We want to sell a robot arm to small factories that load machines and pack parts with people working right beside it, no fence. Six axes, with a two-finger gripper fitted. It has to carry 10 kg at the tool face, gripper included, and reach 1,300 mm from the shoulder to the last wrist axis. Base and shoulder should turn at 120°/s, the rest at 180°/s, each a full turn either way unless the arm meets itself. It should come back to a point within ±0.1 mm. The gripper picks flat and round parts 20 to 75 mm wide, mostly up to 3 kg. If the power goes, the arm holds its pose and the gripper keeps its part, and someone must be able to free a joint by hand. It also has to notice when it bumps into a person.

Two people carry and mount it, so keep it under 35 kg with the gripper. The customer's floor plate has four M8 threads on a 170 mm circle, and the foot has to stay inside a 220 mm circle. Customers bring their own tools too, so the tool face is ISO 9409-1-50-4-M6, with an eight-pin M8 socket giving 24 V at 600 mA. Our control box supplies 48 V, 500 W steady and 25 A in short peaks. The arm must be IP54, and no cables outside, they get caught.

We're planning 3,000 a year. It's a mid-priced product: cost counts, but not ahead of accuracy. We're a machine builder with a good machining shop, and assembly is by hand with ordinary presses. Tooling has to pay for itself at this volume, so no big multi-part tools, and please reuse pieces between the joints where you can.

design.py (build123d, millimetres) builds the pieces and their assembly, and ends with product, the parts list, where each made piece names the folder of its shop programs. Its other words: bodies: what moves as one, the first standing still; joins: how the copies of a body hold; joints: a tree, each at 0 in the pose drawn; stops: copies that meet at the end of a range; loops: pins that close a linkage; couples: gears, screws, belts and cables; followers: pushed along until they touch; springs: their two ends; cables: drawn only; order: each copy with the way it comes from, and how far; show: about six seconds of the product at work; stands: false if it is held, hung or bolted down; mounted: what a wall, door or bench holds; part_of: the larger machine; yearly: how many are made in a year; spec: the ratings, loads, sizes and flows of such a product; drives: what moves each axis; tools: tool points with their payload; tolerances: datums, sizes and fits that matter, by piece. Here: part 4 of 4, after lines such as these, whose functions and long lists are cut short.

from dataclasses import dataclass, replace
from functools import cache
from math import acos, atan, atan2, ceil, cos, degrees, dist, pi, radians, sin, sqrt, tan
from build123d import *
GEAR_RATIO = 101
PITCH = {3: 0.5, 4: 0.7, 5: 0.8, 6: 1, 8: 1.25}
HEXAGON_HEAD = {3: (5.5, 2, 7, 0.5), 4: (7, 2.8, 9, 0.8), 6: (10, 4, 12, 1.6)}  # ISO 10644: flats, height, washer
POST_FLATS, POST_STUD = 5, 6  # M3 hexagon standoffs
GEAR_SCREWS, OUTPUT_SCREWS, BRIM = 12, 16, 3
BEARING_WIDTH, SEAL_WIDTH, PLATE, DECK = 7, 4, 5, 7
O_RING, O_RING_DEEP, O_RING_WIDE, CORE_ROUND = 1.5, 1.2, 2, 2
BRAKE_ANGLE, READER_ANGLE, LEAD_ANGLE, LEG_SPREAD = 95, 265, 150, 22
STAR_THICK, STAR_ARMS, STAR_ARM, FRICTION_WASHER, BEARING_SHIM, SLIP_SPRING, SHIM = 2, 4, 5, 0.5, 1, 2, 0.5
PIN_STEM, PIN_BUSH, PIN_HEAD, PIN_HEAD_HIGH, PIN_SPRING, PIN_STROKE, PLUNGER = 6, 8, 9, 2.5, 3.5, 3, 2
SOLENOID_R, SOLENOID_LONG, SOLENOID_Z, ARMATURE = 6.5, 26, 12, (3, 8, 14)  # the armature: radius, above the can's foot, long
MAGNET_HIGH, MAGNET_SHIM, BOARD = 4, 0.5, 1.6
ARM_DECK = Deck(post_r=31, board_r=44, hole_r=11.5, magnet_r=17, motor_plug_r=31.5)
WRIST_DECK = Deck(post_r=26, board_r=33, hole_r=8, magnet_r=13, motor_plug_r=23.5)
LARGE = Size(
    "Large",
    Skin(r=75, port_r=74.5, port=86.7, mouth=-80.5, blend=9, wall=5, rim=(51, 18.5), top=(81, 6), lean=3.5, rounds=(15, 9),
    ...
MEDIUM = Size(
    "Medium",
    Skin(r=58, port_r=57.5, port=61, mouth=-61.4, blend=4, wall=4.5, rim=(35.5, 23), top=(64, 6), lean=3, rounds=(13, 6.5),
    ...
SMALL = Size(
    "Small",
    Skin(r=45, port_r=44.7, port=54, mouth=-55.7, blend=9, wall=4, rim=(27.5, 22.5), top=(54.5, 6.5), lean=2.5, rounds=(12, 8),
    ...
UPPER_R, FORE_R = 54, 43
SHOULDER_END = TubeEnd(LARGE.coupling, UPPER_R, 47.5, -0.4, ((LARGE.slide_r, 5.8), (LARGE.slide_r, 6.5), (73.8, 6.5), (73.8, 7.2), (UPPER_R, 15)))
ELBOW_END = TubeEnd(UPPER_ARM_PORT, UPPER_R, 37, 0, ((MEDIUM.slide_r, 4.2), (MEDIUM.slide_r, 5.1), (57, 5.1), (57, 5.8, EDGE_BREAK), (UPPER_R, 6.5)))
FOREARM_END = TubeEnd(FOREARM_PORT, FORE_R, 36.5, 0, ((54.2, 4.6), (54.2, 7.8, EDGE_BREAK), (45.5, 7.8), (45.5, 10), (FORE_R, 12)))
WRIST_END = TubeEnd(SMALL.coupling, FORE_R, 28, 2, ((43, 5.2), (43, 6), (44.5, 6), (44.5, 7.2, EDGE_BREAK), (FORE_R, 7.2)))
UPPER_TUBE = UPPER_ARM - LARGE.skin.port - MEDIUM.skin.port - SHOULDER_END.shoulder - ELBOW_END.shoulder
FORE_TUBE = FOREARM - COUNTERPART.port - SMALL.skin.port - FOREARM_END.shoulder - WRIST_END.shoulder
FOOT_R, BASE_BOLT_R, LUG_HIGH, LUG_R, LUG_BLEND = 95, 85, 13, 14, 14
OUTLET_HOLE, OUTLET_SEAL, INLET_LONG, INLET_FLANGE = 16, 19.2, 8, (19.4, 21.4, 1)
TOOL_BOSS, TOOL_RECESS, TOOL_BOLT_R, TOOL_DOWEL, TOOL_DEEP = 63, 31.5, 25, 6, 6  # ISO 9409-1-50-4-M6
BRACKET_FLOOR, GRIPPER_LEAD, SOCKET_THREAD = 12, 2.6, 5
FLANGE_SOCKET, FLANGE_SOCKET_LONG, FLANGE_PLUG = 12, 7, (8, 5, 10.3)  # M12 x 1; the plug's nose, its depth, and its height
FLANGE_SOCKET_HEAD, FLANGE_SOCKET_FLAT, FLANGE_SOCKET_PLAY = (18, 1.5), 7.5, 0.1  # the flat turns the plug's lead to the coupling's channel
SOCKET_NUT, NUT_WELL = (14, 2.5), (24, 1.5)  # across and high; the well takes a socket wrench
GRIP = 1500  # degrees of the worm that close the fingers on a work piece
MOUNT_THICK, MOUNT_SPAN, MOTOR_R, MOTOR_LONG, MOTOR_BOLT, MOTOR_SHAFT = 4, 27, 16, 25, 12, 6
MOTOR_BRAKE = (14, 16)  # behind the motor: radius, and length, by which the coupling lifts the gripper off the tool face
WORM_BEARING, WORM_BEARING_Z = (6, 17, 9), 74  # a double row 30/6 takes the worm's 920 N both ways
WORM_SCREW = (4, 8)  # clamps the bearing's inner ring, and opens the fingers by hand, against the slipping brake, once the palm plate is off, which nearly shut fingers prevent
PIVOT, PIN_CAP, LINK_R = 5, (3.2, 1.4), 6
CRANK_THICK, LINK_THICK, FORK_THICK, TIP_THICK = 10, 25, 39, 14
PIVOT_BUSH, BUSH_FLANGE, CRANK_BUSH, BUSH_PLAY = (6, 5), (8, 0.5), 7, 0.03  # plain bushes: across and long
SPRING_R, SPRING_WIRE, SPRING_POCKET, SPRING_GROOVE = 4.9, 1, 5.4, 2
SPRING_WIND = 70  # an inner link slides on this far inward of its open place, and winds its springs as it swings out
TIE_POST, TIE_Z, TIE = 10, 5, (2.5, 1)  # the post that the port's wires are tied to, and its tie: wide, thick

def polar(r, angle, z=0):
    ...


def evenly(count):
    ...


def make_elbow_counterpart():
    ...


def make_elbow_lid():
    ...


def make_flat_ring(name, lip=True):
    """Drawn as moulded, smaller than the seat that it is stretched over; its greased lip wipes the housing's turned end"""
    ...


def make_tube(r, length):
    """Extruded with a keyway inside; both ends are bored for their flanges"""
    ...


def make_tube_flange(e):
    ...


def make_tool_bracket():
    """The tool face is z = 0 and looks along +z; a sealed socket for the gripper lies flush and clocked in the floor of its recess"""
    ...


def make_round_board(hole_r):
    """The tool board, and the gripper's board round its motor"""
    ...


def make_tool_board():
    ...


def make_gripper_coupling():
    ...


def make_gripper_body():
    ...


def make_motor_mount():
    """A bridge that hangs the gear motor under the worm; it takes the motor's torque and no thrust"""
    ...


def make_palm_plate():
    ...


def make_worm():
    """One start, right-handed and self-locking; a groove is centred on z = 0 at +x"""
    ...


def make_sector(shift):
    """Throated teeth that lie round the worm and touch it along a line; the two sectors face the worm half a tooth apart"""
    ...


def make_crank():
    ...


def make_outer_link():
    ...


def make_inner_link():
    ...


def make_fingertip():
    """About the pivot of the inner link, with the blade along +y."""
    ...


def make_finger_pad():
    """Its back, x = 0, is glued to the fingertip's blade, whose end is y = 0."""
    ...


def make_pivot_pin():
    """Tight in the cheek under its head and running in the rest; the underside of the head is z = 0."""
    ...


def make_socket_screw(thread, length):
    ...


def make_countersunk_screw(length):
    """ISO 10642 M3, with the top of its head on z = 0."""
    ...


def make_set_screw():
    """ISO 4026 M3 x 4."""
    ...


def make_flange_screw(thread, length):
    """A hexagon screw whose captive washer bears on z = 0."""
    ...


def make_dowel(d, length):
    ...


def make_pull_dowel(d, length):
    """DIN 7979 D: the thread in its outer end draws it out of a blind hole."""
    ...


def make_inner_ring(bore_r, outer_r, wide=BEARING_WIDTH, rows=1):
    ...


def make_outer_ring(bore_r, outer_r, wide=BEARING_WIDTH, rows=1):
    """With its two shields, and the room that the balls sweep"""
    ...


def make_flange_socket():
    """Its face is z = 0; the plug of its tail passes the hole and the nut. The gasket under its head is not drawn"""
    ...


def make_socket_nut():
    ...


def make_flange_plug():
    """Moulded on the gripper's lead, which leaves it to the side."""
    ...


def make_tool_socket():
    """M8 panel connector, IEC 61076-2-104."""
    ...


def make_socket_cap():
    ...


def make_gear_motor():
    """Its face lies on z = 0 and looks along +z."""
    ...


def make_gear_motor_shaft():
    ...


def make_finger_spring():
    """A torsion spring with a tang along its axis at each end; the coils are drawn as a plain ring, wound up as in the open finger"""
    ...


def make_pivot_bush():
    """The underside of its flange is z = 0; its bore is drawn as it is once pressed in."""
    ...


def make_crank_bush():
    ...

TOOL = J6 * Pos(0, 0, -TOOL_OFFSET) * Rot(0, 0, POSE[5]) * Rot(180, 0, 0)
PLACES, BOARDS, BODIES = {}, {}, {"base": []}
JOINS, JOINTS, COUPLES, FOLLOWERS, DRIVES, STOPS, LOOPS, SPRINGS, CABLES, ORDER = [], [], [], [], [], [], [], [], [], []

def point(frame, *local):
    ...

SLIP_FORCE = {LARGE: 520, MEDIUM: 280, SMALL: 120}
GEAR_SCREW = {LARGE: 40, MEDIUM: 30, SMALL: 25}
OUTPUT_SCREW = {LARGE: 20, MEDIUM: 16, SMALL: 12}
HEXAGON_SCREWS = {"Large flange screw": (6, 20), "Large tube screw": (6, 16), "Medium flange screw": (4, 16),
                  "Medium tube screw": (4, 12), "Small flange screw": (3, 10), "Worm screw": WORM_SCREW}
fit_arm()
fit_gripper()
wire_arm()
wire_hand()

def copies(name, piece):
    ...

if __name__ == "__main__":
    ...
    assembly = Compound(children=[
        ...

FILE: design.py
        *copies("Large flange screw", make_flange_screw(*HEXAGON_SCREWS["Large flange screw"])),  # Large flange screw
        *copies("Large tube screw", make_flange_screw(*HEXAGON_SCREWS["Large tube screw"])),  # Large tube screw
        *copies("Medium flange screw", make_flange_screw(*HEXAGON_SCREWS["Medium flange screw"])),  # Medium flange screw
        *copies("Medium tube screw", make_flange_screw(*HEXAGON_SCREWS["Medium tube screw"])),  # Medium tube screw
        *copies("Small flange screw", make_flange_screw(*HEXAGON_SCREWS["Small flange screw"])),  # Small flange screw
        *copies("Upper arm tube", make_tube(UPPER_R, UPPER_TUBE)),  # Upper arm tube
        *copies("Forearm tube", make_tube(FORE_R, FORE_TUBE)),  # Forearm tube
        *copies("Shoulder flange", make_tube_flange(SHOULDER_END)),  # Shoulder flange
        *copies("Elbow flange", make_tube_flange(ELBOW_END)),  # Elbow flange
        *copies("Forearm flange", make_tube_flange(FOREARM_END)),  # Forearm flange
        *copies("Wrist flange", make_tube_flange(WRIST_END)),  # Wrist flange
        *copies("Forearm flat ring", make_flat_ring("Forearm", lip=False)),  # Forearm flat ring
        *copies("Wrist flat ring", make_flat_ring("Wrist", lip=False)),  # Wrist flat ring
        *copies("Elbow counterpart", make_elbow_counterpart()),  # Elbow counterpart
        *copies("Elbow lid", make_elbow_lid()),  # Elbow lid
        *copies("Tool bracket", make_tool_bracket()),  # Tool bracket
        *copies("Tool socket", make_tool_socket()),  # Tool socket
        *copies("Socket cap", make_socket_cap()),  # Socket cap
        *copies("Gripper coupling", make_gripper_coupling()),  # Gripper coupling
        *copies("Flange socket", make_flange_socket()),  # Flange socket
        *copies("Socket nut", make_socket_nut()),  # Socket nut
        *copies("Flange plug", make_flange_plug()),  # Flange plug
        *copies("Gripper body", make_gripper_body()),  # Gripper body
        *copies("Motor mount", make_motor_mount()),  # Motor mount
        *copies("Palm plate", make_palm_plate()),  # Palm plate
        *copies("Worm", make_worm()),  # Worm
        *copies("Crank", make_crank()),  # Crank
        *copies("Outer link", make_outer_link()),  # Outer link
        *copies("Inner link", make_inner_link()),  # Inner link
        *copies("Fingertip", make_fingertip()),  # Fingertip
        *copies("Finger pad", make_finger_pad()),  # Finger pad
        *copies("Pivot pin", make_pivot_pin()),  # Pivot pin
        *copies("Pivot bush", make_pivot_bush()),  # Pivot bush
        *copies("Crank bush", make_crank_bush()),  # Crank bush
        *copies("Right wound finger spring", make_finger_spring()),  # Right wound finger spring
        *copies("Left wound finger spring", make_finger_spring()),  # Left wound finger spring
        *copies("Worm screw", make_flange_screw(*WORM_SCREW)),  # Worm screw
        *copies("Set screw", make_set_screw()),  # Set screw
        *copies("Tool board", make_tool_board()),  # Tool board
        *copies("Gripper board", make_round_board(MOTOR_R + 0.5)),  # Gripper board
        *copies("Right sector", make_sector(0)),  # Right sector
        *copies("Left sector", make_sector(0.5)),  # Left sector
        *copies("Gripper motor", make_gear_motor()),  # Gripper motor
        *copies("Gripper motor shaft", make_gear_motor_shaft()),  # Gripper motor shaft
        *copies("Worm bearing inner ring", make_inner_ring(WORM_BEARING[0] / 2, WORM_BEARING[1] / 2, WORM_BEARING[2], 2)),  # Worm bearing inner ring
        *copies("Worm bearing outer ring", make_outer_ring(WORM_BEARING[0] / 2, WORM_BEARING[1] / 2, WORM_BEARING[2], 2)),  # Worm bearing outer ring
        *copies("Coupling screw", make_socket_screw(6, 10)),  # Coupling screw
        *copies("Body screw", make_socket_screw(4, 30)),  # Body screw
        *copies("Motor screw", make_socket_screw(3, 8)),  # Motor screw
        *copies("Palm screw", make_countersunk_screw(10)),  # Palm screw
        *copies("Tool dowel", make_dowel(TOOL_DOWEL, 10)),  # Tool dowel
        *copies("Sector dowel", make_dowel(3, CRANK_THICK)),  # Sector dowel
        *copies("Crank dowel", make_pull_dowel(PIVOT, 24)),  # Crank dowel
        *copies("Root dowel", make_dowel(PIVOT, 14)),  # Root dowel
    ])


# ================================================================ product
def made(name, material, finish, **more):
    return {name: {"folder": name.lower().replace(" ", "_"), "material": material, "finish": finish, **more}}


def bought(name, sold_as, material, finish, grams=None, **more):
    return {name: {"bought": sold_as, "material": material, "finish": finish, **({"grams": grams} if grams else {}), **more}}


def thread(d, start, length, male=False, pitch=None):
    return {"male": male, "d": d, "pitch": pitch or PITCH[d], "from": list(start), "to": [start[0], start[1], start[2] + length]}


HOUSING_GREY, CAP_BLUE, GRIPPER_BLACK, DARK_BRONZE = "#8b8b8d paint", "#82bcd6 plastic", "#333335 anodised aluminium", "#3a342c blackened bronze"
# The gears' seats and bolt circles are those of the simple hat units SHG-32, SHG-25 and SHG-17.
GEARS = {  # rating; grams of flexspline, outer ring, rollers, output ring, wave generator
    LARGE: ("high-torque grade, 178 N m, 281 N m average, 433 N m peak", 205, 990, 100, 1220, 295),
    MEDIUM: ("high-torque grade, 87 N m, 140 N m average, 204 N m peak", 120, 400, 35, 535, 145),
    SMALL: ("high-torque grade, 31 N m, 51 N m average, 70 N m peak", 70, 165, 15, 210, 52)}
MOTORS = {  # rating; grams of stack, windings, rotor
    LARGE: ("4 N m, 48 V, 20 A, 2100 rpm", 620, 430, 390),
    MEDIUM: ("1.8 N m, 48 V, 15 A, 3100 rpm", 260, 130, 210),
    SMALL: ("0.5 N m, 48 V, 5.5 A, 4000 rpm", 68, 70, 54)}
GRIPPER_MOTOR = ("flat brushless gear motor 32 x 25, 12 to 1, with Hall encoder, 48 V, 30 W, 0.44 N m at 0.7 A, 1.1 N m peak, 570 rpm, "
                 f"and behind it a spring-applied brake {2 * MOTOR_BRAKE[0]} x {MOTOR_BRAKE[1]}, 100 N mm, 48 V, 3 W")
THRUST_BEARING = "double row angular contact ball bearing 30/6-2Z, 6 x 17 x 9, 3.1 kN"
FLANGE_CONNECTOR = "sealed keyed panel socket M12 x 1 with a locating flat and a latching angled plug, 6 poles, 60 V 2 A, IP67"
# Each spring gives 35 N mm with the finger shut and 100 open, at 1030 MPa; its bore is then 8.7, on a boss of 7.8. A finger's weight asks 25 of the pair.
FINGER_SPRING = f"torsion spring {SPRING_WIRE} x 11.2, 3.8 coils, wound up {SPRING_WIND} degrees"
BEARINGS = {LARGE: "thin section bearing 30 x 42 x 7, radial, 2.9 kN", MEDIUM: "BEARING 6805", SMALL: "BEARING 6804"}


def module_pieces(s):
    size, d = s.name + " ", 2 * s.journal_r
    gear = f"strain wave reducer, hollow hat unit {s.gear} with sealed crossed roller bearing, {GEAR_RATIO} to 1, {GEARS[s][0]}"
    motor = f"frameless torque motor {2 * s.stator_r} x {s.stack}, bore {2 * s.rotor_bore_r:g}, with keyway, {MOTORS[s][0]}"
    output_threads = [thread(s.gear_thread, polar(s.output_bolt_r, angle, s.gear_face), 2 * s.gear_thread + 2) for angle in evenly(OUTPUT_SCREWS)]
    return {
        **made(size + "housing", "aluminium A356", HOUSING_GREY),
        **made(size + "cap", "PP", CAP_BLUE),
        **made(size + "cap seal", "foam", "black rubber"),
        **made(size + "flat ring", "rubber NBR", "black rubber"),
        **made(size + "slide ring", "PTFE", "grey plastic", flexible=True),
        **made(size + "output flange", "aluminium 7075-T6", "polished aluminium"),
        **made(size + "cable tube", "aluminium 6061-T6", "aluminium"),
        **made(size + "motor shaft", "alloy steel 42CrMo4", "ground steel"),
        **made(size + "bearing plate", "aluminium 6061-T6", "aluminium"),
        **made(size + "brake collar", "free-cutting steel 11SMnPb30", "blackened steel"),
        **made(size + "brake star", "steel C45", "blackened steel"),
        **made(size + "encoder hub", "aluminium 7075-T6", "aluminium"),
        **bought(size + "flexspline", gear, "alloy steel", "bright steel", GEARS[s][1]),
        **bought(size + "gear outer ring", gear, "bearing steel", "grey steel", GEARS[s][2]),
        **bought(size + "crossed rollers", gear, "bearing steel", "chrome", GEARS[s][3]),
        **bought(size + "gear output ring", gear, "bearing steel", "blackened steel", GEARS[s][4], threads=output_threads),
        **bought(size + "wave generator", gear, "alloy steel", "bright steel", GEARS[s][5]),
        **bought(size + "stator", motor, "laminated silicon steel", "steel", MOTORS[s][1]),
        **bought(size + "windings", motor, "copper, potted", "copper", MOTORS[s][2]),
        **bought(size + "rotor", motor, "steel ring with neodymium magnets", "nickel", MOTORS[s][3]),
        **bought(size + "bearing inner ring", BEARINGS[s], "bearing steel", "ground steel"),
        **bought(size + "bearing outer ring", BEARINGS[s], "bearing steel", "ground steel"),
        # The shim closes the stack from plate to deck, so that the bearings take the wave generator's thrust both ways.
        **bought(size + "bearing shim", f"shim ring {2 * s.bearing_r - 4:g} x {2 * s.bearing_r - 0.2:g} x {BEARING_SHIM}, picked for 0.03 of end play", "steel", "steel"),
        **bought(size + "brake wave washer", f"nested wave spring washer for a {d:g} shaft, 3.2 free, {SLIP_SPRING} fitted, {SLIP_FORCE[s]} N",
                 "spring steel", "blackened steel"),
        **bought(size + "brake shim", f"shim ring {d:g} x {2 * s.clip.shim_r:g} x {SHIM}, steel, DIN 988", "steel", "steel"),
        # The circlip is opened with pliers rather than pushed on
        **bought(size + "circlip", f"shaft circlip DIN 471 {d:g} x {s.clip.thick}, groove {2 * s.clip.groove_r:g} x {s.clip.slot:g}",
                 "spring steel", "blackened spring steel", flexible=True),
        **bought(size + "friction washer", f"bronze friction washer {d:g} x {d + 10:g} x {FRICTION_WASHER}", "phosphor bronze", "bronze"),
        **bought(size + "motor seal", f"radial shaft seal G {d:g} x {2 * s.motor_seal_r:g} x {SEAL_WIDTH}, NBR", "rubber NBR", "black rubber"),
        **bought(size + "output seal", f"radial shaft seal G {2 * s.track_r:g} x {2 * s.output_seal_r:g} x {SEAL_WIDTH}, NBR", "rubber NBR", "black rubber"),
        **bought(size + "encoder disc", f"reflective encoder disc {2 * s.layout.disc_r:g} x {d + 4:g}, 1000 lines", "stainless steel 304", "chrome"),
        **bought(size + "magnet ring", f"absolute encoder magnet ring {2 * s.layout.magnet_r} x {2 * s.magnet_seat_r:g}, 18 bit", "stainless steel 430", "blackened steel"),
        # A depth gauge on the board's posts reads the tube's shoulder; the shim, from a set of 0.2 to 0.8, sets the reader's gap.
        **bought(size + "magnet shim", f"shim ring {2 * s.magnet_seat_r:g} x {2 * s.magnet_seat_r + 4:g} x {MAGNET_SHIM}, picked for a gap of 0.4", "steel", "steel"),
        **bought(size + "cable guard", f"flanged nylon cable bushing for a {2 * s.tube_bore_r:g} bore", "PA6", "white plastic"),
        size + "gear O ring": {"bought": f"ORING {2 * s.o_ring_r}x{O_RING}"},
        size + "flange O ring": {"bought": f"ORING {2 * s.face_seal_r:g}x{O_RING}"},
        size + "gear screw": {"bought": f"ISO4762 M{s.gear_thread}x{GEAR_SCREW[s]}"},
        size + "output screw": {"bought": f"ISO4762 M{s.gear_thread}x{OUTPUT_SCREW[s]}"},
    }


def deck_pieces(kind, d):
    solenoid = (f"tubular push solenoid {2 * SOLENOID_R:g} x {SOLENOID_LONG}, 60 degree cone, 12 V, 15 ohm, 1.5 W holding, 0.8 A to pull in, "
                f"stroke {PIN_STROKE}, on a bridge of {2 * d.post_r * sin(radians(LEG_SPREAD)):.1f}")
    return {
        **made(kind + " drive board", "FR4", "green plastic"),
        **bought(kind + " solenoid", solenoid, "steel and copper", "zinc steel", 22),
        **bought(kind + " solenoid plunger", solenoid, "nickel-plated steel", "nickel", 3.5),
        **bought(kind + " encoder reader", f"optical encoder reader 3.3 V with bracket, for a {2 * d.disc_r:g} disc", "PBT-GF30", "black plastic", 3),
    }


def fasteners():
    pieces = {name: {"bought": sold_as} for name, sold_as in {
        "Deck screw": "ISO4762 M3x20", "Board screw": "ISO7380 M3x6", "Cap screw": "ISO7380 M3x8", "Alignment screw 20": "ISO7380 M3x20",
        "Alignment screw 12": "ISO7380 M3x12", "Coupling screw": "ISO4762 M6x10", "Body screw": "ISO4762 M4x30", "Motor screw": "ISO4762 M3x8",
        "Palm screw": "ISO10642 M3x10", "Set screw": "ISO4026 M3x4", "Tool dowel": "ISO2338 6x10", "Key pin": "ISO2338 3x8",
        "Alignment screw 16": "ISO7380 M3x16"}.items()}
    pieces |= bought("Base screw", "socket head anchor screw M8, class 8.8, as long as the floor plate needs", "steel", "zinc steel", hosted=True)
    pieces |= bought("Crank dowel", "hardened dowel pin 5 m6 x 24 with pull thread, DIN 7979 D", "steel", "blackened steel")
    for name, size in (("Root dowel", "5x14"), ("Sector dowel", "3x10")):
        pieces[name] = {"bought": "ISO2338 " + size, "finish": "blackened steel"}
    for name in ("Cap screw", "Motor screw", "Palm screw", "Alignment screw 20", "Alignment screw 16", "Alignment screw 12"):
        pieces[name]["finish"] = "zinc steel"
    for name, (d, length) in HEXAGON_SCREWS.items():
        pieces |= bought(name, f"hexagon head screw M{d}x{length} with captive washer, ISO 10644, class 10.9", "steel", "zinc steel",
                         threads=[thread(d, (0, 0, 0), HEXAGON_HEAD[d][3] - length, male=True)])
    for name in PLACES:
        if name.startswith("Post"):
            length = int(name.split()[1])
            pieces |= bought(name, f"hexagon standoff M3 x {length}, male and female, {POST_FLATS} across flats", "brass", "nickel",
                             threads=[thread(3, (0, 0, 0), -POST_STUD, male=True), thread(3, (0, 0, length), -7)])
    return pieces


product = {
    "name": "Six-axis collaborative robot arm with two-finger gripper",
    "yearly": 3000,
    "pieces": {
        **module_pieces(LARGE), **module_pieces(MEDIUM), **module_pieces(SMALL),
        **deck_pieces("Arm", ARM_DECK), **deck_pieces("Wrist", WRIST_DECK), **fasteners(),
        **made("Base", "aluminium 6061-T6", "aluminium"),
        **made("Cable outlet", "PA6-GF30", "black plastic"),
        **made("Elbow counterpart", "aluminium A356", HOUSING_GREY),
        **made("Elbow lid", "PP", CAP_BLUE),
        **made("Upper arm tube", "aluminium 6063-T6", "brushed aluminium"),
        **made("Forearm tube", "aluminium 6063-T6", "brushed aluminium"),
        **made("Shoulder flange", "aluminium 6061-T6", "aluminium"),
        **made("Elbow flange", "aluminium 6061-T6", "aluminium"),
        **made("Forearm flange", "aluminium 6061-T6", HOUSING_GREY),
        **made("Wrist flange", "aluminium 6061-T6", "aluminium"),
        **made("Forearm flat ring", "rubber NBR", "black rubber"),
        **made("Wrist flat ring", "rubber NBR", "black rubber"),
        **made("Tool bracket", "aluminium 6061-T6", "aluminium"),
        **made("Tool board", "FR4", "green plastic"),
        **made("Gripper board", "FR4", "green plastic"),
        **made("Gripper coupling", "aluminium 6061-T6", GRIPPER_BLACK),
        **made("Gripper body", "aluminium 6061-T6", GRIPPER_BLACK),
        **made("Motor mount", "alloy steel 42CrMo4", "blackened steel"),
        **made("Palm plate", "aluminium 7075-T6", "aluminium"),
        **made("Worm", "alloy steel 42CrMo4", "steel"),
        **made("Right sector", "phosphor bronze", DARK_BRONZE),
        **made("Left sector", "phosphor bronze", DARK_BRONZE),
        **made("Crank", "aluminium 7075-T6", GRIPPER_BLACK),
        **made("Outer link", "aluminium 7075-T6", GRIPPER_BLACK),
        **made("Inner link", "aluminium 7075-T6", GRIPPER_BLACK),
        **made("Fingertip", "aluminium 7075-T6", "polished aluminium"),
        **made("Finger pad", "rubber NBR", "black rubber"),
        **made("Pivot pin", "stainless steel 420", "stainless steel"),
        **made("Brake pin", "alloy steel 42CrMo4", "blackened steel"),
        **made("Heat bridge", "aluminium 6063-T6", "aluminium"),
        **made("Arm grommet", "rubber NBR", "black rubber"),
        **made("Wrist grommet", "rubber NBR", "black rubber"),
        **bought("Cable tie", f"nylon cable tie {TIE[0]} wide", "PA6", "white plastic", flexible=True),
        **bought("Cable clip", "nylon P-clip for a 5 bundle, M3", "PA6", "white plastic"),
        **bought("Pivot bush", f"flanged self-lubricating polymer plain bush {PIVOT} x {PIVOT_BUSH[0]} x {PIVOT_BUSH[1]}, 80 MPa", "PA6-GF30", "dark grey plastic"),
        **bought("Crank bush", f"wrapped steel plain bush {PIVOT} x {CRANK_BUSH} x {CRANK_THICK}, lined with bronze and PTFE, ISO 3547", "steel", "grey steel"),
        **bought("Gap pad", "self-adhesive thermal pad 13 x 16.5 x 1.25, insulating, 5 W/m K", "silicone", "grey rubber"),
        **bought("Brake bush", f"hardened steel bush {PIN_STEM} x {PIN_BUSH} x {DECK}", "bearing steel", "ground steel"),
        **bought("Gripper motor", GRIPPER_MOTOR, "steel and copper", "blackened steel", 130,
                 threads=[thread(3, (0, y, 0), -5) for y in (MOTOR_BOLT, -MOTOR_BOLT)]),
        **bought("Gripper motor shaft", GRIPPER_MOTOR, "steel", "ground steel", 5),
        **bought("Brake spring", "compression spring 0.4 x 7.6 x 10 free, 4 coils", "spring steel", "steel", 0.1),
        **bought("Right wound finger spring", FINGER_SPRING + ", right hand", "spring steel", "steel", 0.8),
        **bought("Left wound finger spring", FINGER_SPRING + ", left hand", "spring steel", "steel", 0.8),
        **bought("Worm bearing inner ring", THRUST_BEARING, "bearing steel", "ground steel"),
        **bought("Worm bearing outer ring", THRUST_BEARING, "bearing steel", "ground steel"),
        **bought("Output encoder reader", "absolute magnetic encoder chip 3.3 V, 18 bit", "epoxy", "black plastic", 0.2),
        **bought("Power connector", "keyed board socket with single-pole plugs, 2 poles at 5 mm, 60 V 30 A", "PA6", "yellow plastic", 1.5),
        **bought("Motor connector", "keyed board socket with flush pins and single-pole plugs, 3 poles at 5 mm, 60 V 30 A", "PA6", "yellow plastic", 2.2),
        **bought("Signal connector", "keyed board socket and plug, 2 poles at 2 mm, 100 V 3 A", "PA6", "white plastic", 0.3),
        **bought("Bus connector", "keyed board socket and plug, 2 x 2 poles at 2 mm, 100 V 3 A", "PA6", "white plastic", 0.4),
        **bought("Wide connector", "keyed board socket and plug, 2 x 4 poles at 2 mm, 100 V 3 A", "PA6", "white plastic", 0.6),
        **bought("Base connector", "sealed keyed connector insert with flange, 6 poles, 60 V 30 A", "PBT-GF30", "black plastic", 6),
        "Connector O ring": {"bought": f"ORING {OUTLET_HOLE}x{O_RING}"},
        **bought("Tool socket", "M8 panel connector, 8 pins, 30 V 1.5 A", "brass", "blackened steel", 5,
                 threads=[thread(8, (0, 0, 0), -SOCKET_THREAD, male=True, pitch=1), thread(8, (0, 0, 1), 6, male=True, pitch=1)]),
        **bought("Flange socket", FLANGE_CONNECTOR, "brass", "nickel", 4,
                 threads=[thread(FLANGE_SOCKET, (0, 0, -FLANGE_SOCKET_HEAD[1]), FLANGE_SOCKET_HEAD[1] - FLANGE_SOCKET_LONG, male=True, pitch=1)]),
        **bought("Socket nut", f"panel nut M12 x 1, {SOCKET_NUT[0]} across flats", "brass", "nickel",
                 threads=[thread(FLANGE_SOCKET, (0, 0, 0), SOCKET_NUT[1], pitch=1)]),
        **bought("Flange plug", FLANGE_CONNECTOR, "PA6", "black plastic", 2),
        **bought("Socket cap", "M8 connector sealing cap", "aluminium", GRIPPER_BLACK, threads=[thread(8, (0, 0, 1), 6.5, pitch=1)]),
    },
    "bodies": BODIES,
    "joins": JOINS,
    "joints": JOINTS,
    "stops": STOPS,
    "loops": LOOPS,
    "couples": COUPLES,
    "followers": FOLLOWERS,
    "springs": SPRINGS,
    "drives": DRIVES,
    "tools": [{"on": "Tool bracket-1", "at": point(TOOL, 0, 0, 0), "payload_kg": 10}],

    # Rails: 48 V, 10 A steady and 25 A peak, from the control box, which has the fuse, the contactor and, on the arm's side of that,
    #   the braking resistor; through the base connector, red and black from board to board, each with a clamp diode.
    #   Each drive board makes 12 V, 1 A (gate drivers, brake) from stop channel A, and from that 3.3 V, 0.1 A (processor, bus, encoders).
    #   The tool board is fused at 3 A. It hands the gripper 48 V, fused at 2 A (0.8 A steady, 1.8 A peak), and makes 24 V, 1 A
    #   for the tool socket (fused at 0.75 A), and steps that down to its own 3.3 V. The gripper's board makes its 3.3 V from the 48 V.
    # Motors: each joint's three phase leads reach the MOSFET bridge of its own board, which measures each phase's current both ways;
    #   the gripper's motor has a small bridge of the same kind, and a low-side switch for its brake, whose leads share the motor's plug.
    # Brakes: each solenoid's two leads reach a low-side switch on its board, which gives 0.8 A to pull in, one joint after the other, and 0.3 A to hold.
    # Encoders: the motor's reader has a cable to the board, and the output's reader is soldered under it.
    # Each run is held at both ends, by a grommet, a tie or a clip, and has a spare turn between them where it passes a joint.
    # The grey cable carries the RS-485 pair and two stop channels from board to board; the gripper has a bus of its own.
    # The stop button is on the pendant of the control box. The drives ramp down, and after 0.5 s the box's safety relay opens the
    #   contactor and both channels. A feeds each 12 V converter and B enables it, so either alone takes the power from gate drivers
    #   and solenoid, whatever the processor does or a motor feeds back, and every brake pin springs in.
    "cables": CABLES,
    # All screws but those of caps and boards take thread locker; worm and sectors take a tacky synthetic worm gear grease with MoS2.
    "order": ORDER,
    "tolerances": {"together": [["Crank", "Right sector"], ["Crank", "Left sector"]]},
    "show": [
        {"move": {"base": 25, "shoulder": -45, "elbow": 15, "wrist 1": -30, "wrist 3": 45}, "seconds": 1.5},
        {"move": {"grip": GRIP, "right knee": 0, "left knee": 0}, "seconds": 0.6},
        {"move": {"base": -60, "shoulder": -25, "elbow": 50, "wrist 1": 25, "wrist 2": 70, "wrist 3": -90}, "seconds": 1.5},
        {"move": {"base": -110, "shoulder": -55, "elbow": 28, "wrist 1": -27, "wrist 2": 0, "wrist 3": 0}, "seconds": 1.3},
        {"move": {"grip": 0, "right knee": 0, "left knee": 0}, "seconds": 0.6},
        {"move": {"base": 0, "shoulder": 0, "elbow": 0, "wrist 1": 0}, "seconds": 1.6},
    ],
    "stands": False,
    "mounted": ["Base-1", "Base screw-1", "Base screw-2", "Base screw-3", "Base screw-4"],
    "part_of": "robot cell, bolted to its floor plate",
    "spec": {"grams": 30000, "volts": 48, "watts": 500, "ip": 54,  # 28.9 kg of arm and 1.1 kg of gripper; the gripper is not sealed
             "mates": [["Base-1", f"PCD {2 * BASE_BOLT_R}"], ["Tool bracket-1", f"PCD {2 * TOOL_BOLT_R}"]]},
}
